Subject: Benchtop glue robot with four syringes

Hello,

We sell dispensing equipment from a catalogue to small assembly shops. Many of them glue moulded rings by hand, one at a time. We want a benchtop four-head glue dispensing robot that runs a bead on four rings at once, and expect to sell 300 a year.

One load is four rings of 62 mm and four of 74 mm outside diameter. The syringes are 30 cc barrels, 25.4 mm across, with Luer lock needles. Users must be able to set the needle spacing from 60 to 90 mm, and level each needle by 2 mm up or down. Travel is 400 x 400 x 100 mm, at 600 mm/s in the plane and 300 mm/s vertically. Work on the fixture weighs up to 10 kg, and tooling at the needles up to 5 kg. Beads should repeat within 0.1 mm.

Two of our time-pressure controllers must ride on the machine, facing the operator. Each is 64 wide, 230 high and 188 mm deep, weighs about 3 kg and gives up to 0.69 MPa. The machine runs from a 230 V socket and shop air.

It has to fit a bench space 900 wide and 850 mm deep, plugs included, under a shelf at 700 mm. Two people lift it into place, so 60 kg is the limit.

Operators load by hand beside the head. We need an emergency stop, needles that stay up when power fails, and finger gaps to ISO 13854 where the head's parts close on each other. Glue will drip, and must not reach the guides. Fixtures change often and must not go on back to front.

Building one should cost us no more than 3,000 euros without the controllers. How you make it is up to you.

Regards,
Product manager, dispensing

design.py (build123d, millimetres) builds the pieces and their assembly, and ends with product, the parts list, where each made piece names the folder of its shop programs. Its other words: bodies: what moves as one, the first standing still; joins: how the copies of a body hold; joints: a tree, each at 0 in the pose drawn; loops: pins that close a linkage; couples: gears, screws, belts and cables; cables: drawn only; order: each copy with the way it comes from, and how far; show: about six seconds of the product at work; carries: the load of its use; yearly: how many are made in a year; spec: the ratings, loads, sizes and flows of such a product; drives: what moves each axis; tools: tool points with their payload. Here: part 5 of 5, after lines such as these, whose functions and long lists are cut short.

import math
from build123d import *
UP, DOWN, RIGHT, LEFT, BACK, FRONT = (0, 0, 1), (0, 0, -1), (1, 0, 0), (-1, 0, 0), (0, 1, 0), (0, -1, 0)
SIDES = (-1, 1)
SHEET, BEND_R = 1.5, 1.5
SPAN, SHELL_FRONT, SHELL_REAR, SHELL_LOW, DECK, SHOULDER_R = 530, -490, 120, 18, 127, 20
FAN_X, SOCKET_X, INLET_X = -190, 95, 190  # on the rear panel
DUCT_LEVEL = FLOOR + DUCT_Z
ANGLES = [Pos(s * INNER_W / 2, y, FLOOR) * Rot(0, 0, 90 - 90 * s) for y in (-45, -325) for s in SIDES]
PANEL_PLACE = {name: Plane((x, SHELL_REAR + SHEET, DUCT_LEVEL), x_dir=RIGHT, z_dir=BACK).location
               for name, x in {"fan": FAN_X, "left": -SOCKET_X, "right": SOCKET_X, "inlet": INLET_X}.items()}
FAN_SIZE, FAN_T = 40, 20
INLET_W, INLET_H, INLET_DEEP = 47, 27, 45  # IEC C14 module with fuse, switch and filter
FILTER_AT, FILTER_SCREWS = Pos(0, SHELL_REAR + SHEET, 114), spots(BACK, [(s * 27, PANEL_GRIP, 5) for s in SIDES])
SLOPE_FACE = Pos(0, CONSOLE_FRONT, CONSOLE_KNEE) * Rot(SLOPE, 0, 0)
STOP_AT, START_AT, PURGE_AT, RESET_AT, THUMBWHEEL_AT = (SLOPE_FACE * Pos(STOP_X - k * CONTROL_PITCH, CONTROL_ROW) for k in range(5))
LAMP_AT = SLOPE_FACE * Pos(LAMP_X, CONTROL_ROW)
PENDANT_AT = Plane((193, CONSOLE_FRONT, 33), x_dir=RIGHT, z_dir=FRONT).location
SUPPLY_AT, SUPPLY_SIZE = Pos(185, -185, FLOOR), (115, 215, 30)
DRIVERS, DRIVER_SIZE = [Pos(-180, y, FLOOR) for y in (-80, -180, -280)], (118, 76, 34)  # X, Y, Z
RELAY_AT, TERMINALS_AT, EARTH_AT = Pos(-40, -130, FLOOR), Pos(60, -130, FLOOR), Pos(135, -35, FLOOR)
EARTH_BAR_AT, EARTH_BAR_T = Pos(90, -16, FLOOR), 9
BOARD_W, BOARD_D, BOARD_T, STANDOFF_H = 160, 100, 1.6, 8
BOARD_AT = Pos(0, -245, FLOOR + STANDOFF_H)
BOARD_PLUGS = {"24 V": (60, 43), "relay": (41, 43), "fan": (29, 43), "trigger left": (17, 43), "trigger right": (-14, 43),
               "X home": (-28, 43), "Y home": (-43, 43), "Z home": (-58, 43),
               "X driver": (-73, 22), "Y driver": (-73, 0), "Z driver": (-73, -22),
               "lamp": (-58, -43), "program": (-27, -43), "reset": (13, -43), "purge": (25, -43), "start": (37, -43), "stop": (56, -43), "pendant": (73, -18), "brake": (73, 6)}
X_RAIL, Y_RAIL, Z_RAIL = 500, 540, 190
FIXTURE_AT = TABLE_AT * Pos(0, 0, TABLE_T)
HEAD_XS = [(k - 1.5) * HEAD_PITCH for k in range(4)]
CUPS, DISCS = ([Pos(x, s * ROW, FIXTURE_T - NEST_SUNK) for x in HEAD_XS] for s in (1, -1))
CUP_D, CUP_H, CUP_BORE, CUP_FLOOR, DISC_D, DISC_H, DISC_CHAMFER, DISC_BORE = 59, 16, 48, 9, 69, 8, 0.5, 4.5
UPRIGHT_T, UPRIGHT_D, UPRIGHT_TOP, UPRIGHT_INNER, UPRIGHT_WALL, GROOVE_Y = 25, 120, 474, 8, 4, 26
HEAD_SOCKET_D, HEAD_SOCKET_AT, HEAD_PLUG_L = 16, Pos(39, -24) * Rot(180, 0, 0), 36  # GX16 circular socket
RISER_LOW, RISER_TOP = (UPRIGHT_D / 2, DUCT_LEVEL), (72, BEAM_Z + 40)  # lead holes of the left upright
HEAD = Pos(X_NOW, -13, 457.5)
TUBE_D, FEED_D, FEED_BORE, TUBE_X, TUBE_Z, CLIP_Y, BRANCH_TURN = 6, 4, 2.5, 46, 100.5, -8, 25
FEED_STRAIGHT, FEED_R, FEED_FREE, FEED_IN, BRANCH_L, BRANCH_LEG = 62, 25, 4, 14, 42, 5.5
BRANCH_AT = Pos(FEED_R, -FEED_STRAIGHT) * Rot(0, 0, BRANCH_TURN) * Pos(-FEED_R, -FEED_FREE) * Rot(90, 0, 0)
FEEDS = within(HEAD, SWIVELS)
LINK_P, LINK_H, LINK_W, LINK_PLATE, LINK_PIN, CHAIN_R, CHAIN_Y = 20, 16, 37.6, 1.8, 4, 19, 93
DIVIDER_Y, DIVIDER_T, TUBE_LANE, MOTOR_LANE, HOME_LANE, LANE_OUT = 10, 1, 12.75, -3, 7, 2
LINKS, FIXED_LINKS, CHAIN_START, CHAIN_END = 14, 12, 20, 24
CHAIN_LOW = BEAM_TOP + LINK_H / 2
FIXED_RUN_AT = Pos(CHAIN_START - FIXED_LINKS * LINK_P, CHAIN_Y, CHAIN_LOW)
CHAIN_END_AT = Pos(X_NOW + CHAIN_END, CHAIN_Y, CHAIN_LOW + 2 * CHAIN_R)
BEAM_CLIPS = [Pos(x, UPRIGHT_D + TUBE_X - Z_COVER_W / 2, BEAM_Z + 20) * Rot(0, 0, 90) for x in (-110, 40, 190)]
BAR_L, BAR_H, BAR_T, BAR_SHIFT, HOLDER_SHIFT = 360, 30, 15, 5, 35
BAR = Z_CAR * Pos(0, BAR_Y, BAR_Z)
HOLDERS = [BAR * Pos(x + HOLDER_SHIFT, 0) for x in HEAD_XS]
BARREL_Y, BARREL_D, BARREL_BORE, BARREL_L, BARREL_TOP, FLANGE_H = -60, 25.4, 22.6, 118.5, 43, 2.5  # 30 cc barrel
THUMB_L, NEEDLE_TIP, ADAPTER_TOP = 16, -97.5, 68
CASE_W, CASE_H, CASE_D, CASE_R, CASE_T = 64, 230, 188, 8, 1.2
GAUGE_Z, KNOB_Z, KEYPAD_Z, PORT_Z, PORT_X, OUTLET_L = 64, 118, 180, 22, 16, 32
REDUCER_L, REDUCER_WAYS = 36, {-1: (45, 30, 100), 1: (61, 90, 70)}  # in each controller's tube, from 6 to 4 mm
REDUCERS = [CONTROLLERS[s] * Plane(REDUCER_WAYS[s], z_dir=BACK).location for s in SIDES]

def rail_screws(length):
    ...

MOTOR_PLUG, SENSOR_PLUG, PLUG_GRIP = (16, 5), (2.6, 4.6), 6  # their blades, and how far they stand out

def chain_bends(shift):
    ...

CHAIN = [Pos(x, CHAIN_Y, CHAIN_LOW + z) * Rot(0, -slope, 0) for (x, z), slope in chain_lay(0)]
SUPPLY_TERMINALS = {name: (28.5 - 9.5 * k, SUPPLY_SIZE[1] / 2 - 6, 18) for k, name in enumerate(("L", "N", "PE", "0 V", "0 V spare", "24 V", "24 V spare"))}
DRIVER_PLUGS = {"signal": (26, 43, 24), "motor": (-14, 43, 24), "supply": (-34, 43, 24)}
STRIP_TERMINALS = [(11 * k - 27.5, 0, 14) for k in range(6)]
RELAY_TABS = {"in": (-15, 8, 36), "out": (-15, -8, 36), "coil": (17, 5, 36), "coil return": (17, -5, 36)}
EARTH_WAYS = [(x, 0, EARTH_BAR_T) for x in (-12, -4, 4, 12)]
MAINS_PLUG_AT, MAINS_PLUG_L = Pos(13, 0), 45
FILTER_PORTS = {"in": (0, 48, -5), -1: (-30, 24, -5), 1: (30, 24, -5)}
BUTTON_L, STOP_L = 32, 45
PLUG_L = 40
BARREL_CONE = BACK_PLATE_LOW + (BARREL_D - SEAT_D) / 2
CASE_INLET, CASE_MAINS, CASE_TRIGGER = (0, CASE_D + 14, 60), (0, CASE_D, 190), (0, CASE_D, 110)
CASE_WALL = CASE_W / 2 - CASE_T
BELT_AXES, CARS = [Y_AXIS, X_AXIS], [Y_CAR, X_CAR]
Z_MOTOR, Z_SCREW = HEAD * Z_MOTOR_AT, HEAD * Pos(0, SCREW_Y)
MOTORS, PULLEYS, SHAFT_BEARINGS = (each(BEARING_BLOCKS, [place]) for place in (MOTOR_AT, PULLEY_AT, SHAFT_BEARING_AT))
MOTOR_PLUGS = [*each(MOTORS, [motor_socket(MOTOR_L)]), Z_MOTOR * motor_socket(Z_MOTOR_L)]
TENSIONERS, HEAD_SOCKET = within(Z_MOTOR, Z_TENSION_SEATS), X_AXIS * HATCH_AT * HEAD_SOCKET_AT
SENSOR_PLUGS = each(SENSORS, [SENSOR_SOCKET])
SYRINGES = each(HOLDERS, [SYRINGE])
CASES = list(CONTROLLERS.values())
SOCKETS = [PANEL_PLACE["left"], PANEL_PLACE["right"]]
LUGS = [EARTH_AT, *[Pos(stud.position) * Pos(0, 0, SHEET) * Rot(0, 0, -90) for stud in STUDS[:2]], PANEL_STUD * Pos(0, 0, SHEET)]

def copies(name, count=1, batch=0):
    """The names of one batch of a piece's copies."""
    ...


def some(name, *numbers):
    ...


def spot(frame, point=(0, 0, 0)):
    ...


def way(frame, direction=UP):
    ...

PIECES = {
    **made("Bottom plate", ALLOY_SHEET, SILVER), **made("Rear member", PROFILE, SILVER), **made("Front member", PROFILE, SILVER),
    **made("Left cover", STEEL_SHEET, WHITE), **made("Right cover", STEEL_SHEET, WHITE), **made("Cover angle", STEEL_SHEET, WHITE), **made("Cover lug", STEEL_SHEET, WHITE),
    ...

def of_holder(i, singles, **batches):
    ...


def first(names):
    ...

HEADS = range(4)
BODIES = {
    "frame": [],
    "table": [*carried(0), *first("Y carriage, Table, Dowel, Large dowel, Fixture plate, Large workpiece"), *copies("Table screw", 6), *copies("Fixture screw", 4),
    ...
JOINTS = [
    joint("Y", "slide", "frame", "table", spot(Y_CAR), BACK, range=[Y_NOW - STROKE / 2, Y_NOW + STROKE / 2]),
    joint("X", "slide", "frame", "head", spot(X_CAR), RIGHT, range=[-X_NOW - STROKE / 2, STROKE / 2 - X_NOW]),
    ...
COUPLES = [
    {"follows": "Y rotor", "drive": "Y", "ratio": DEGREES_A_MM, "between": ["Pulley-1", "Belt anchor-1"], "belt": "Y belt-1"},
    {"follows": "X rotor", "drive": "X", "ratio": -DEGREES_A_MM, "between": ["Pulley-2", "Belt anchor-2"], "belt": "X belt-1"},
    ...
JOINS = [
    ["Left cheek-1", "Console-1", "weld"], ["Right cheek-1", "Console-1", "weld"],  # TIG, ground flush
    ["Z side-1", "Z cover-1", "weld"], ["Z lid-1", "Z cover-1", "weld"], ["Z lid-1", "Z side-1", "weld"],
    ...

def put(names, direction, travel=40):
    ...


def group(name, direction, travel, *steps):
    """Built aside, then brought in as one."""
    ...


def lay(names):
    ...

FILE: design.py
def turn_back(direction):
    return [-v for v in direction]


def pulley_steps(pulley, place, screws):
    return [put([pulley], way(place), 30), *[put([screw], way(place, d), 10) for screw, d in zip(screws, (RIGHT, BACK))]]


def drive_steps(i):
    """Fits the extrusion of belt axis i with its guides, motor, sensor, belt and end blocks."""
    axis, frame, k = "YX"[i], BELT_AXES[i], i + 1
    out, along, side = way(frame), way(frame, RIGHT), way(frame, BACK)
    under = turn_back(out)
    return [
        put(copies(f"{axis} rail", 2), out), put(copies(f"{axis} rail screw", 2 * len(rail_screws((Y_RAIL, X_RAIL)[i]))), out),
        put(copies("Guide block", 2, 2 * i), turn_back(along), 420), put(copies("Guide block", 2, 2 * i + 1), along, 420),
        *group(f"{axis} motor", under, 110, lay(of_holder(i, "Motor, Rotor")), *pulley_steps(f"Pulley-{k}", PULLEYS[i], copies("Pulley screw", 2, i))),
        put(copies("Motor screw", 4, i), under, 90), put([f"Home sensor-{k}"], out), put(copies("Sensor screw", 2, i), out), put([f"Sensor plug-{k}"], under, 90),
        put(of_holder(i, "Idler, Idler hub"), out),
        *group(f"{axis} belt clamp", out, 40, lay([f"Belt anchor-{k}"]), put([f"Belt grip-{k}"], turn_back(side)), put(copies("Clamp screw", 2, i), side)),  # tightened to 0.4 N m, and kept by threadlocker
        {"put": [f"{axis} belt-1"], "in_place": "wound"},  # clamped on the bench, and laid slack over the pulley and the loose idler
        *group(f"bearing block {k}", out, 40, lay([f"Bearing block-{k}"]), put([f"Buffer-{2 * k}"], along), put(of_holder(i, "Shaft inner ring, Shaft outer ring"), out)),
        put([f"Idler fork-{k}"], along, 60), put([f"Idler screw-{k}"], out),
        *group(f"stop block {k}", along, 40, lay([f"Stop block-{k}"]), put([f"Buffer-{2 * k - 1}", *copies("Fork dowel", 2, i)], turn_back(along))),
        put(copies("Stop screw", 4, i), out), put([f"Belt jack-{k}"], along),  # drawn to 130 N a run, more than the drive's peak force, and kept by threadlocker
    ]


def carriage_steps(i):
    axis, out = "YX"[i], way(BELT_AXES[i])
    return [
        *group(f"{axis} carriage", out, 50, lay(f"{axis} carriage"), put(copies("Flag", 1, i), turn_back(out)), put(copies("Flag screw", 2, i), turn_back(out))),
        put(copies("Block screw", 16, i) + copies("Anchor screw", 2, i), out),
    ]


def holder_steps(i):
    k = i + 1
    return [
        put([f"Slot nut-{k}"], LEFT, BAR_L),
        *group(f"holder {k}", FRONT, 60, lay([f"Saddle-{k}"]), put([f"Level screw-{k}"], UP), put([f"E-clip-{k}"], FRONT, 20), put(copies("Saddle screw", 2, i), FRONT),
               put([f"Slider-{k}"], DOWN, 60), put(copies("Lock washer", 2, i), FRONT), put(copies("Lock screw", 2, i), FRONT),
               put([f"Back plate-{k}"], FRONT), put(copies("Back plate screw", 4, i), FRONT),
               put([f"Barrel ring-{k}"], FRONT), put(copies("Ring screw", 2, i), UP), put([f"Barrel seat-{k}"], DOWN), put(copies("Seat screw", 2, i), DOWN)),
    ]


def syringe_steps(i):
    k = i + 1
    return [
        *group(f"syringe {k}", UP, 125, lay([f"Barrel-{k}"]), put([f"Piston-{k}"], UP), put(of_holder(i, "Needle hub, Cannula"), DOWN),
               {"group": f"adapter {k}", "steps": [lay(of_holder(i, "Adapter, Adapter collar")), put([f"Adapter seal-{k}"], DOWN, 20)]},
               {**put([f"@adapter {k}"], UP, 30), "turn": {"at": spot(SYRINGES[i]), "axis": list(UP), "angle": 90}}),
        put(of_holder(i, "Thumb screw, Nose screw"), FRONT),
    ]


def side_steps(i):
    k, outward = i + 1, (SIDES[i], 0, 0)
    controller = of_holder(i, "Controller cover, Controller chassis, Keypad, Display, Regulator, Gauge, Gauge dial, Gauge pointer, Vacuum valve, Air outlet, Outlet plug, "
                              "Transformer, Timer board, Solenoid valve", Controller_foot=4, Key=5)
    return [
        *group(f"cradle {k}", outward, 40, lay([f"Hanger-{k}"]), put([f"Cradle-{k}"], outward)),
        put(copies("Hanger screw", 4, i), outward), put(controller, UP, 240), put(copies("Controller screw", 2, i), DOWN), put([f"Tube reducer-{k}"], UP, 150),
    ]


def earth_steps(k, out):
    return [put([f"Earth stud-{k}"], turn_back(out), 15), put([f"Earth lug-{k + 1}"], out, 15), put([f"Earth washer-{k + 1}"], out, 15), put([f"Earth nut-{k}"], out, 15)]


def cover_steps(i):
    name, k, inward = ("Left cover", "Right cover")[i], i + 1, (-SIDES[i], 0, 0)
    return [
        {"group": name, "steps": [lay(name), *group(f"angle {k}", inward, 30, lay([f"Cover angle-{k}"]), *earth_steps(k, UP)), put([f"Cover angle-{k + 2}"], inward, 30),
                                  *group(f"lug {k}", DOWN, 120, lay([f"Cover lug-{k}"]), put(copies("Clinch nut", 2, 4 + i), FRONT))]},
        {"put": [f"@{name}"], "path": [[0, -UPRIGHT_D - 2, 0], [SIDES[i] * SPAN / 2, 0, 0]]}, put(copies("Side cover screw", 2, i), BACK),
    ]


OFF_SLOPE = way(SLOPE_FACE)
ORDER = [
    lay("Bottom plate"), put("Rear member, Front member", UP), put(copies("Floor screw", 16) + copies("Foot", 4), DOWN),
    put([*copies("Stepper driver", 3), *first("Power supply, Terminal cover, Stop relay, Terminal strip, Earth lug, Earth bar"), *copies("Standoff", 6), *copies("Cover peg", 4)], UP),
    put([*copies("Tray screw", 10), *copies("Earth bar screw", 2), *first("Earth washer, Motion board")], UP), put([*copies("Board screw", 6), "Earth screw-1"], UP), put(copies("Supply screw", 4), DOWN),
    put(copies("Spacer", 2), FRONT), *group("bulkhead", FRONT, 40, lay("Bulkhead"), put(copies("Clinch nut", 4, 1), UP, 120)), put(copies("Bulkhead screw", 2), DOWN), put(copies("Spacer screw", 2), FRONT),
    *group("console", FRONT, 50,
           lay("Console"), {"put": copies("Clinch nut", 4), "path": [[0, -2, 0], [0, 0, -26], [0, 40, 0]]}, put("Left cheek", LEFT), put("Right cheek", RIGHT),
           put("Red strip", FRONT), put("Stop collar, Program switch, Power lamp", OFF_SLOPE),
           *[put([f"Button-{k + 1}", f"{cap} cap-1"], OFF_SLOPE) for k, cap in enumerate(("Reset", "Purge", "Start"))], put("Emergency stop, Stop head", OFF_SLOPE, 50),
           put(copies("Button nut", 4), turn_back(OFF_SLOPE), 48), put("Pendant socket", BACK), put(copies("Jack screw", 2), FRONT)),
    put(copies("Console screw", 4), BACK, 25), put(some("Console screw", 5, 6), DOWN), put("Pendant plug", FRONT),
    put(copies("Frame dowel", 2), UP), put(copies("Frame dowel", 2, 1), LEFT), put(copies("Frame dowel", 2, 2), RIGHT),
    *group("Y axis", UP, 90, lay("Y bed"), *drive_steps(0), *[put(names, (0, s, 0)) for i, s in enumerate(SIDES) for names in (copies("Cover end", 1, i), copies("Cover end screw", 2, i))]),
    put(copies("Bed screw", 8), UP), put(["Motor plug-1"], FRONT, 45), *carriage_steps(0), put("Y cover", UP), put(copies("Y cover screw", 4), UP),
    *group("table", UP, 40, lay("Table"), put("Dowel, Large dowel", UP)), put(copies("Table screw", 6), UP),
    *group("rear panel", BACK, 60, lay("Rear panel"), put(copies("Small clinch nut", 4), FRONT), *earth_steps(3, FRONT),
           put([*first("Mains inlet, Air filter"), *copies("Trigger socket", 2)], BACK, 50), put(["Fan-1", *copies("Socket nut", 2)], FRONT), put(copies("Panel screw", 4) + copies("Fan screw", 4), BACK)),
    put([*copies("Rear screw", 6), "Mains plug-1"], BACK),
    put("Right upright", RIGHT), put(copies("Foot bolt", 4, 1), RIGHT),
    {"group": "beam", "steps": [
        lay("Beam"), put(copies("Frame dowel", 2, 3), LEFT), put(copies("Frame dowel", 2, 4), RIGHT), *drive_steps(1), {"put": ["Motor plug-2"], "path": [[10, 0, 0], [0, 60, 0]]},
        *carriage_steps(1), put(copies("Head dowel", 2), FRONT), put("Beam strip", FRONT), put(copies("Strip screw", 4), FRONT),
        *group("hatch", BACK, 40, lay("Motor hatch"), put("Head socket", BACK), put("Head socket nut", FRONT)),
        put(some("Tube clip", 3, 4, 5), BACK), put(copies("Hatch screw", 4) + copies("Beam clip screw", 3), BACK)]},
    {"put": ["@beam"], "path": [[-20, 0, 0], [0, 0, 140]]},
    put(copies("Beam bolt", 4, 1), RIGHT), *group("left upright", LEFT, 40, lay("Left upright"), put(copies("Riser bush", 2), RIGHT)), put(copies("Foot bolt", 4) + copies("Beam bolt", 4), LEFT),
    put(copies("Upright cap", 2), UP), put(copies("Cap screw", 4), UP),
    *group("back plate", FRONT, 130, lay("Z back plate"), put("Chain bracket", BACK), put(copies("Bracket screw", 2), BACK), put(["Z rail-1", "Home sensor-3"], FRONT), put(["Sensor plug-3"], BACK),
           put(copies("Head dowel", 2, 1), UP), put(copies("Head dowel", 2, 2), DOWN),
           put(copies("Z rail screw", 5) + copies("Sensor screw", 2, 2), FRONT), put(copies("Guide block", 2, 4), DOWN, 170)),
    put(copies("Rib screw", 4), FRONT),
    *group("carrier", FRONT, 60, lay("Z carrier"), put(["Flag-3"], BACK), put(copies("Flag screw", 2, 2), BACK), put(copies("Head dowel", 2, 3), FRONT)),
    put(copies("Block screw", 8, 4), FRONT, 60),
    *group("foot plate", DOWN, 30, lay("Z foot plate"), put(["Foot inner ring-1", "Foot outer ring-1", "Bumper-1"], UP)), put(copies("Foot plate screw", 2), DOWN),
    put("Ball screw, Ball nut", UP, 210), put(copies("Nut screw", 4), UP, 120), {"put": ["Circlip-1"], "in_place": "opened"},
    *group("top plate", UP, 50, lay("Z top plate"), put(["Bumper-2"], DOWN), *[put([f"Fixed inner ring-{k}", f"Fixed outer ring-{k}"], UP) for k in (1, 2)], put("Bearing cap", UP),
           put(copies("Bearing cap screw", 4), UP), put("Brake motor, Brake rotor", DOWN), put(copies("Tension screw", 4), DOWN, 75), put(copies("Tension washer", 4), UP),
           put(copies("Motor nut", 4), UP), *pulley_steps("Z motor pulley-1", Z_MOTOR, copies("Set screw", 2))),
    put(copies("Top plate screw", 4), UP), put("Lock nut", UP), *pulley_steps("Z screw pulley-1", Z_SCREW, copies("Set screw", 2, 1)),
    {"put": ["Z belt-1"], "in_place": "wound"},  # round the motor's pulley first, then down over the screw's, which has no upper flange
    *group("slide", FRONT, 40, lay("Z slide"), put(copies("Head dowel", 2, 4), DOWN), put(copies("Key plug", 2), FRONT)), put(copies("Slide screw", 4), FRONT),
    put("Chain fixed run", BACK, 60), put("Chain end", UP), put(copies("Chain screw", 2) + copies("Chain end screw", 2), UP, 20), *[{"put": copies("Chain link", LINKS)[k::2], "in_place": "opened"} for k in range(2)],
    put(["Motor plug-3", "Head plug-1"], BACK), *group("Z cover", UP, 260, lay("Z cover"), put("Z side", RIGHT), put("Z lid", UP, 90)),
    *[step for i, s in enumerate(SIDES) for step in (
        *group(f"branch {i + 1}", (s, 0, 0), 60, lay([f"Feed tube-{i + 1}"]), put([f"Tube clip-{i + 1}"], BACK), put([f"Y fitting-{i + 1}"], way(FEEDS[i] * BRANCH_AT))),
        put([f"Z cover screw-{i + 1}", f"Head clip screw-{i + 1}"], (s, 0, 0)))],
    *group("crossbar", DOWN, 40, lay("Crossbar"), put("Bar mount", BACK), put(copies("Bar screw", 5), BACK)), put(copies("Mount screw", 3), DOWN, 65),
    *[step for i in reversed(HEADS) for step in holder_steps(i)],
    *side_steps(0), *side_steps(1), *cover_steps(0), *cover_steps(1),
    *group("fixture", UP, 12, lay("Fixture plate"), put(copies("Cup nest", 4) + copies("Disc nest", 4), UP), put(copies("Cup screw", 4) + copies("Disc screw", 8), UP)),
    put(copies("Fixture screw", 4), UP), put([*copies("Small workpiece", 2), "Large workpiece-1"], UP, 14),
    *[step for i in HEADS for step in syringe_steps(i)],
]


# Leads and tubes

def run(body, d, *corners):
    """Straight runs between corners that are rounded to three diameters."""
    points = [Vector(c) for c in corners]
    legs = [b - a for a, b in zip(points, points[1:])]
    stations = [(points[0], legs[0])]
    for k, (corner, a, b) in enumerate(zip(points[1:], legs, legs[1:])):
        cut = min(3.2 * d * math.tan(math.radians(a.get_angle(b)) / 2), a.length * (0.48 if k else 0.9), b.length * (0.48 if k < len(legs) - 2 else 0.9))
        stations += [(corner - a.normalized() * cut, a), (corner + b.normalized() * cut, b)]
    return [[body, [round(v, 2) for v in p], [round(v, 4) for v in t.normalized()]] for p, t in [*stations, (points[-1], legs[-1])]]


def hang(body, *points):
    """A free curve; its first and last point only give the ends their direction."""
    p = [Vector(c) for c in points]
    return [[body, [round(v, 2) for v in b], [round(v, 4) for v in ((b - a).normalized() + (c - b).normalized()).normalized()]] for a, b, c in zip(p, p[1:], p[2:])]


def station(body, frame, point, direction):
    return [[body, spot(frame, point), way(frame, direction)]]


def chained(y, z):
    """Through every link of the chain, in the lane at y and z."""
    return [*station("frame", FIXED_RUN_AT, (-12, y, z), RIGHT), *station("frame", FIXED_RUN_AT, ((FIXED_LINKS - 0.5) * LINK_P, y, z), RIGHT),
            *[station(f"link {k + 1}", place, (LINK_P / 2, y, z), RIGHT)[0] for k, place in enumerate(CHAIN)], *station("head", CHAIN_END_AT, (-22, y, -z), LEFT)]


def cable(d, finish, *parts):
    return {"d": d, "finish": finish, "through": [s for part in parts for s in part]}


def wire(d, colour, *corners):
    return cable(d, f"{colour} rubber", run("frame", d, *corners))


def over(d, colour, start, end, level):
    """From one terminal up to a level, across, and down onto the other."""
    return wire(d, colour, start, (*start[:2], level), (*end[:2], level), end)


def plug(name):
    return spot(BOARD_AT, (*BOARD_PLUGS[name], BOARD_T + 6))


def rise(point, level):
    return [point, (*point[:2], level)]


def driver(i, name):
    return spot(DRIVERS[i], DRIVER_PLUGS[name])


def supply(name):
    """From a terminal, out under its cover."""
    x, y, z = spot(SUPPLY_AT, SUPPLY_TERMINALS[name])
    return [(x, y, z + 1.2), (x, y + 20, z + 1.2)]


def feed(d, colour, name, end, level):
    start, out = supply(name)
    return wire(d, colour, start, (out[0], out[1] + 4, out[2]), (out[0], out[1] + 4, level), *rise(end, level)[::-1])


def terminal(k):
    return spot(TERMINALS_AT, STRIP_TERMINALS[k])


def riser(d, start, level, duct_x, y, lift):
    """From the bay through the rear member and up the left upright, to the beam's end."""
    x, low, top = -SPAN / 2 - UPRIGHT_INNER - 5.5 - lift, DUCT_LEVEL - 1.5 - lift, RISER_TOP[1] + 1.5 + lift
    return run("frame", d, *rise(start, level), (duct_x, -22, level), (duct_x, 12, low), (duct_x, RISER_LOW[0] + y, low), (x, RISER_LOW[0] + y, low), (x, RISER_LOW[0] + y, 150),
               (x, RISER_TOP[0] + y, 250), (x, RISER_TOP[0] + y, top), (-SPAN / 2 + 3, RISER_TOP[0] + y, top))


def twin(colour, *corners):
    """Two wires of 0.25 mm2, side by side."""
    return [wire(1.5, finish, *[(x + s, y, z - s) for x, y, z in corners]) for s, finish in zip(SIDES, (colour, "black"))]


def to_console(name, place, depth, duct_x, level):
    return *rise(plug(name), level + 8), (duct_x, -322, level), (duct_x, -452, level), spot(place, (0, 0, -depth - 12)), spot(place, (0, 0, 1 - depth))


def in_head(*points):
    return [spot(HEAD, p) for p in points]


def air_to_reducer(i):
    """From a controller's outlet, in a loop of R22 that stays 20 behind the crossbar's way."""
    case, (x, y, z), bow = CASES[i], REDUCER_WAYS[SIDES[i]], -OUTLET_L - 23
    return cable(TUBE_D, "clear", run("frame", TUBE_D + 1, *[spot(case, p) for p in ((PORT_X, 10 - OUTLET_L, PORT_Z), (PORT_X, bow, PORT_Z), (x, bow, z), (x, y + FEED_IN - 1, z))]))


def air_to_head(i):
    """From a reducer, through the chain, to its clip on the Z cover."""
    case, s = CASES[i], SIDES[i]
    x, y, z = REDUCER_WAYS[s]
    loop = [(x, 88, 108), (46, 104, 140), (47, 119, 189), (62, 125, 207), (88, 125, 203), (110, 125, 200)] if s < 0 else \
           [(x, 180, 76), (40, 212, 104), (-35, 206, 145), (-100, 174, 155), (-130, 169, 155)]
    behind = [] if s < 0 else [*[station("frame", clip, (0, 0, 0), BACK)[0] for clip in BEAM_CLIPS[::-1]],
                               *hang("frame", (-110, 124, 431), (-160, 128, 438), (-225, 132, 462), (-262, 132, 478), (-274, 118, 481), (-258, 106, 478), (-232, 106, 475))]
    up = [(-15, 93, 59.5), (-32, 92, 62), (-47, 78, 76), (-47, 45, 94), (-46, 10, 100)] if s < 0 else \
         [(-15, 119, 59.5), (-36, 119, 63), (-46, 119, 82), (-20, 111, 98), (31, 101, 100), (49, 72, 100), (46, 10, 100)]
    return cable(FEED_D, "clear", *[station("frame", REDUCERS[i], (0, 0, REDUCER_L - inside), UP) for inside in (FEED_IN - 1, -2)],
                 hang("frame", spot(REDUCERS[i], (0, 0, REDUCER_L)), *[spot(case, p) for p in loop]),
                 behind, chained(TUBE_LANE * s, -LANE_OUT), hang("head", *in_head(*up)), station("head", FEEDS[i], (0, 8, 0), FRONT))


BRANCH_WAYS = [[(-67, -180, 537), (-70, -234, 483), (-94, -240, 433), (-115, -214, 402)], [(-57, -181, 537), (-55, -234, 491), (-52, -241, 444), (-47, -214, 398)],
               [(26, -178, 521), (24, -231, 477), (17, -236, 426), (24, -213, 395)], [(47, -173, 522), (65, -230, 489), (81, -242, 443), (97, -215, 396)]]


def air_to_syringe(i):
    fitting = FEEDS[i // 2] * BRANCH_AT * Pos(SIDES[i % 2] * BRANCH_LEG, 0)
    bow = hang("head", spot(fitting, (0, 0, BRANCH_L)), *BRANCH_WAYS[i], spot(SYRINGES[i], (0, 0, ADAPTER_TOP)))
    return cable(TUBE_D, "clear", station("head", fitting, (0, 0, BRANCH_L - 10), UP), station("head", fitting, (0, 0, BRANCH_L + 2), UP), bow[:2],
                 [["slide", *s[1:]] for s in bow[2:]], station(f"syringe {i + 1}", SYRINGES[i], (0, 0, ADAPTER_TOP + 2), DOWN), station(f"syringe {i + 1}", SYRINGES[i], (0, 0, ADAPTER_TOP - 7), DOWN))


def to_controller(d, finish, i, start, x, port):
    """Up behind an upright, to a port in the controller's back."""
    end = spot(CASES[i], port)
    x, y = SIDES[i] * x, end[1] + 22
    return cable(d, finish, run("frame", d, *start, (x, 130, start[-1][2]), (x, 130, 262), (x, y, end[2] - 20), (end[0], y, end[2]), end))


def inside_controller(case):
    valve = CASE_WALL - 12
    ways = [(TUBE_D, "clear", (0, CASE_D - 10, 60), (0, 140, 60), (0, 100, KNOB_Z), (0, 55, KNOB_Z)), (4, "clear", (0, 45, KNOB_Z - 18), (0, 45, GAUGE_Z + 18), (0, 60, GAUGE_Z), (0, 36, GAUGE_Z)),
            (TUBE_D, "clear", (-12, 50, KNOB_Z - 18), (-12, 62, 78), (-20, 110, 37), (valve - 12, 110, 37)), (TUBE_D, "clear", (valve, 95, 37), (valve, 65, 37), (PORT_X, 40, PORT_Z), (PORT_X, 14, PORT_Z)),
            (4, "clear", (-PORT_X, 45, PORT_Z), (-PORT_X, 70, PORT_Z), (valve - 8, 80, 29), (valve - 8, 95, 29)),
            (2, "red rubber", (valve, 110, 82), (valve, 110, 125), (valve, 95, 146), (CASE_WALL - 7.6, 95, 146)), (2, "black rubber", (valve - 6, 120, 184), (valve - 6, 100, 184), (CASE_WALL - 7.6, 100, 184))]
    return [cable(d, finish, run("frame", d, *[spot(case, p) for p in corners])) for d, finish, *corners in ways]


def mains(colour, x, name):
    start = spot(PANEL_PLACE["inlet"], (x, 0, -INLET_DEEP))
    return wire(2.4, colour, start, (start[0], -20, start[2]), *supply(name)[::-1])


def bond(k, *corners):
    """From an earth stud to its own way in the earth bar."""
    return wire(2.4, "green", spot(LUGS[k], (17, 0, 2.2)), *corners, *rise(EARTH_TERMINALS[(0, 3, 1)[k - 1]], 50)[::-1])


def cover_slack(s):
    """A loop that lets a side cover slide off."""
    x, middle = s * 251.5, ANGLES[0].position.Y
    return (x, middle - 40, 30), (x, middle - 100, 48), (x, middle - 100, 70), (x, -60, 70), (x - s * 8, -9, 50)


EARTH, EARTH_TERMINALS = spot(EARTH_AT, (17, 0, 2.2)), [spot(EARTH_BAR_AT, p) for p in EARTH_WAYS]
MOTOR_TAILS, SENSOR_TAILS = ([[spot(place, (0, 0, PLUG_GRIP + out)) for out in (20, 0)] for place in plugs] for plugs in (MOTOR_PLUGS, SENSOR_PLUGS))


def to_head_socket(d, start, level, duct_x, y, lift):
    """Up the riser and over the X motor, to the socket in the hatch."""
    up = riser(d, start, level, duct_x, y, lift)
    top, end = up[-1][1], spot(HEAD_SOCKET, (lift, y - 2, -12))
    return up + run("frame", d, top, (end[0], *top[1:]), (end[0], top[1], end[2]), end)[1:]


def head_lead(d, lane, *in_the_head):
    """A flat lead from the head's plug, through the chain, to a plug on the head."""
    start, y = Vector(spot(HEAD_SOCKET, (lane / 3, 0, HEAD_PLUG_L))), CHAIN_Y + lane
    back, level = start.Y + 14 + lane, CHAIN_LOW - LANE_OUT + 18 - lane / 2
    return cable(d, "grey rubber", run("frame", d, start, (start.X, back, start.Z), (-248, back, level), (-248, y, level), (-248, y, CHAIN_LOW - LANE_OUT), (-238, y, CHAIN_LOW - LANE_OUT)),
                 chained(lane, -LANE_OUT), run("head", d, *in_the_head))


# Rails: mains, 100 to 230 V and 300 W at most, from the fused inlet to the supply. Earth goes to its own lug on the bottom plate; from the plate's
# earth bar one wire each goes to the supply, the rear panel and both side covers. All else on the robot carries 24 V at most.
# 24 V, 8.8 A from the supply to the terminal strip; from there 0.6 A to the board, and through the stop relay's 30 A contact 2 A to each driver. The fan takes 24 V at the board.
# The board makes 5 V, 0.5 A for the drivers' inputs and the pendant, and 3.3 V for its processor.
# Motors X, Y, Z: 2.8 A a phase from drivers 1, 2, 3 (4.2 A) by 4 x 0.5 mm2 leads; step and direction come from the board's three driver plugs. There is no encoder.
# The drivers of X and Y are set to 6400 microsteps a turn, and that of Z to 1600.
# Z's brake: 24 V, 0.2 A from the board's brake plug. Home sensors X, Y, Z: 24 V, to its three home plugs. Lamp, program switch, reset, purge, start and pendant each have their plug.
# The gantry's leads are drawn through the left upright before it is bolted on, and end in plugs behind the hatch. From its socket two flat, high-flex leads go through the chain:
# 6 x 0.5 mm2 (2 x 12) to the Z motor and its brake, and 3 x 0.14 mm2 (1.2 x 3.6) to the Z sensor. Both bend at 9 times their thickness or more.
# The stop's first contact feeds the brake and both trigger couplers, so it cuts the glue and sets the brake at once. It feeds the relay's coil through a 0.3 s timer
# on the board, so the drivers lose their supply only after they have braked X and Y; the processor reads the stop and ramps them down.
# Its second contact carries the 5 V of the drivers' step inputs, through a 0.3 s timer of its own, so no motor steps after that even if the relay welds. A third wire in the relay's plug reads the relay's output:
# the processor, which switches the returns of relay and brake, takes no reset until that has fallen.
# Each controller has its own mains cord, a trigger lead from a rear socket, and air from the filter.
CABLES = [
    wire(7, "black", spot(PANEL_PLACE["inlet"] * MAINS_PLUG_AT, (0, 0, MAINS_PLUG_L)), (INLET_X + 13, 200, DUCT_LEVEL), (INLET_X + 13, 220, 4), (INLET_X - 90, 225, 4)),
    mains("brown", 15, "L"), mains("blue", 5, "N"),
    wire(2.4, "green", spot(PANEL_PLACE["inlet"], (-15, 0, -INLET_DEEP)), (INLET_X - 15, -16, DUCT_LEVEL), (INLET_X - 15, EARTH[1], EARTH[2] + 2), EARTH),
    feed(2.4, "green", "PE", EARTH_TERMINALS[2], 66), bond(1, *cover_slack(-1)), bond(2, *cover_slack(1)), bond(3, (95, 116, 115), (86, 90, 112), (86, -16, 112)),
    feed(3, "red", "24 V", terminal(5), 72), feed(3, "black", "0 V", terminal(2), 78), over(3, "red", terminal(4), spot(RELAY_AT, RELAY_TABS["in"]), 84),
    *[wire(2, colour, *rise(terminal(k), 66), *[spot(BOARD_AT * Pos(BOARD_PLUGS["24 V"]), (s * 2.5, y, z)) for y, z in ((16, 32), (16, 6), (4.5, 6))])
      for colour, k, s in (("red", 3, 1), ("black", 2, -1))],
    *[over(1.5, colour, spot(Pos(s * 2.5, 0), plug("relay")), spot(RELAY_AT, RELAY_TABS[tab]), 76 + 2 * s) for colour, tab, s in (("red", "coil", -1), ("black", "coil return", 0), ("orange", "out", 1))],
    *[over(2.4, "red", spot(RELAY_AT, RELAY_TABS["out"]), driver(i, "supply"), 96) for i in range(3)],
    *[over(2.4, "black", terminal(i // 2), [driver(i, "supply")[0] + 5, *driver(i, "supply")[1:]], 100) for i in range(3)],
    *[over(4, "grey", plug(f"{axis} driver"), driver(i, "signal"), 72 + 5 * i) for i, axis in enumerate("XYZ")],
    *twin("red", *rise(plug("fan"), 90), (FAN_X + 30, -20, 90), (FAN_X + 30, 10, 78), (FAN_X + 30, 80, 78), spot(PANEL_PLACE["fan"], (18, -14, -SHEET - FAN_T))),
    *[wire(3, "grey", *rise(plug(f"trigger {side}"), 70), (socket.position.X, -20, DUCT_LEVEL), spot(socket, (0, 0, -12))) for side, socket in zip(("left", "right"), SOCKETS)],
    *twin("red", *to_console("lamp", LAMP_AT, 18, 68, 74)), wire(5, "grey", *to_console("program", THUMBWHEEL_AT, 28, 80, 62)),
    *twin("yellow", *to_console("reset", RESET_AT, BUTTON_L, 105, 58)), *twin("blue", *to_console("purge", PURGE_AT, BUTTON_L, 122, 62)),
    *twin("white", *to_console("start", START_AT, BUTTON_L, 175, 68)),
    *[lead for s, colour in zip(SIDES, ("red", "orange")) for lead in twin(colour, *[(x + 2.5 * s, y, z) for x, y, z in to_console("stop", STOP_AT, STOP_L, 212, 74)])],
    wire(5, "grey", *rise(plug("pendant"), 75), (192, -315, 66), (192, -465, 56), (192, -496, 52), (193, -503, 36), spot(PENDANT_AT, (0, 0, -12))),
    wire(6, "black", spot(PENDANT_AT, (0, 0, PLUG_L)), spot(PENDANT_AT, (0, 0, PLUG_L + 20)), (240, -600, 3), (300, -560, 3)),
    wire(5, "grey", *rise(driver(1, "motor"), 88), (-72, -70, 80), (0, -40, MOTOR_TAILS[0][0][2]), *MOTOR_TAILS[0]),
    wire(3, "black", *rise(plug("Y home"), 93), (-30, -60, 84), (SENSOR_TAILS[0][0][0], -25, SENSOR_TAILS[0][0][2]), *SENSOR_TAILS[0]),
    cable(5, "grey rubber", riser(5, driver(0, "motor"), 76, -205, -5.5, 0), run("frame", 5, (-255, 66.5, 452.5), (MOTOR_TAILS[1][0][0], 66.5, 452.5), *MOTOR_TAILS[1])),
    cable(3, "black rubber", riser(3, plug("X home"), 82, -180, -2.7, 4.5), run("frame", 3, (-250, 64, 458), (SENSOR_TAILS[1][0][0], 62, 456), *SENSOR_TAILS[1])),
    cable(5, "grey rubber", to_head_socket(5, driver(2, "motor"), 80, -195, 0, 0)),
    cable(3, "red rubber", to_head_socket(3, plug("brake"), 98, -174, 2.7, 4.5)), cable(3, "black rubber", to_head_socket(3, plug("Z home"), 86, -186, 4.5, 0)),
    head_lead(2, MOTOR_LANE, *in_head((-6, 103, 59.5), (-18, 103, 59.5), (-18, 103, 75.5)), *MOTOR_TAILS[2]),
    head_lead(1.2, HOME_LANE, *in_head((-6, 113, 59.5), (-28, 113, 59.5), (-28, 113, 40), (-28, 60, 36)), *SENSOR_TAILS[2]),
    *[air_to_reducer(i) for i in range(2)], *[air_to_head(i) for i in range(2)], *[air_to_syringe(i) for i in HEADS],
    cable(8, "blue rubber", run("frame", 8, spot(FILTER_AT, FILTER_PORTS["in"]), (0, 200, 109), (30, 200, 4), (120, 205, 4))),
    *[to_controller(TUBE_D, "blue rubber", i, [spot(FILTER_AT, FILTER_PORTS[s]), (s * 200, 145.5, 109)], 270, CASE_INLET) for i, s in enumerate(SIDES)],
    *[to_controller(4, "grey rubber", i, [spot(socket, (0, 0, 3)), spot(socket, (0, 0, 40)), (s * 240, 165, 92)], 277, CASE_TRIGGER) for i, (s, socket) in enumerate(zip(SIDES, SOCKETS))],
    *[to_controller(6, "black rubber", i, [(s * 200, 200, 3), (s * 284, 200, 3)], 284, CASE_MAINS) for i, s in enumerate(SIDES)],
    *[lead for case in CASES for lead in inside_controller(case)],
]

# One cycle: a bead round the four cups and one round the four discs, 0.8 over the work, then home and out to unload

def cycle():
    in_line = -HOLDERS[0].position.X + HEAD_XS[0]
    marks = [(0, 0, 25, 0.3)]
    for row, radius, work_z in ((CUPS, CUP_D / 2 - 2, -1.2), (DISCS, DISC_D / 2 - 0.5, -2.7)):
        under = SYRINGES[0].position.Y - (FIXTURE_AT * row[0]).position.Y
        ring = [(in_line + radius * math.sin(math.radians(a)), under + radius * math.cos(math.radians(a))) for a in range(0, 361, 20)]
        marks += [(*ring[0], 25, 0.35), (*ring[0], work_z, 0.25), *[(*p, work_z, 0.06) for p in ring[1:]], (*ring[0], 25, 0.25)]
    marks += [(in_line, 0, 58, 0.5), (-130, 200, 58, 0.7), (170, -110, 58, 1.1), (0, 0, 58, 0.7), (0, 0, 0, 0.4)]
    show, last, rest = [], (0, 0, 0), chain_bends(0)
    for *mark, seconds in marks:
        count = max(1, math.ceil(abs(mark[0] - last[0]) / 2))
        for k in range(1, count + 1):
            x, y, z = (a + (b - a) * k / count for a, b in zip(last, mark))
            links = {f"link {n + 1}": round(bend - rest[n], 3) for n, bend in enumerate(chain_bends(x))}
            show.append({"move": {"X": round(x, 3), "Y": round(y, 3), "Z": round(z, 3), **links}, "seconds": round(seconds / count, 4), "steady": True})
        last = mark
    return show


FLOWS = [{"of": "air", "bar": 6, "in": spot(FEEDS[0], (0, 7, 0)), "out": spot(FEEDS[0] * BRANCH_AT, (BRANCH_LEG, 0, BRANCH_L - 13)), "bore": 2},
         {"of": "glue", "bar": 6, "in": spot(SYRINGES[0], (0, 0, BARREL_CONE)), "out": spot(SYRINGES[0], (0, 0, NEEDLE_TIP + 1)), "bore": 0.6}]

product = {
    "name": "Benchtop four-head glue dispensing robot",
    "yearly": 300,
    "pieces": PIECES,
    "bodies": BODIES,
    "joins": JOINS,
    "joints": JOINTS,
    "couples": COUPLES,
    "loops": [{"between": [f"link {LINKS}", "head"], "at": spot(CHAIN_END_AT), "axis": list(BACK)}],
    # Rated forces are at top speed, where the motor gives 0.6 N m on a belt axis and 0.2 N m on the screw; peaks are from 1.2 and 0.6 N m at rest.
    "drives": [{"joint": "Y", "by": ["Motor-1", "Rotor-1"], "rated": 60, "peak": 125, "speed": 600},
               {"joint": "X", "by": ["Motor-2", "Rotor-2"], "rated": 60, "peak": 125, "speed": 600},
               {"joint": "Z", "by": ["Brake motor-1", "Brake rotor-1"], "rated": 110, "peak": 340, "speed": 300, "brake": True}],
    "tools": [{"on": "Crossbar-1", "at": spot(BAR, (HOLDER_SHIFT, BARREL_Y, NEEDLE_TIP)), "payload_kg": 5}, {"on": "Table-1", "at": spot(FIXTURE_AT), "payload_kg": 10}],
    "carries": [{"on": ["Table-1"], "newtons": 100}],
    "cables": CABLES,
    "order": ORDER,
    "show": cycle(),
    "spec": {"grams": 49000, "volts": 230, "watts": 300, "flows": FLOWS},  # the mass is an estimate, with both controllers and the fixture
}
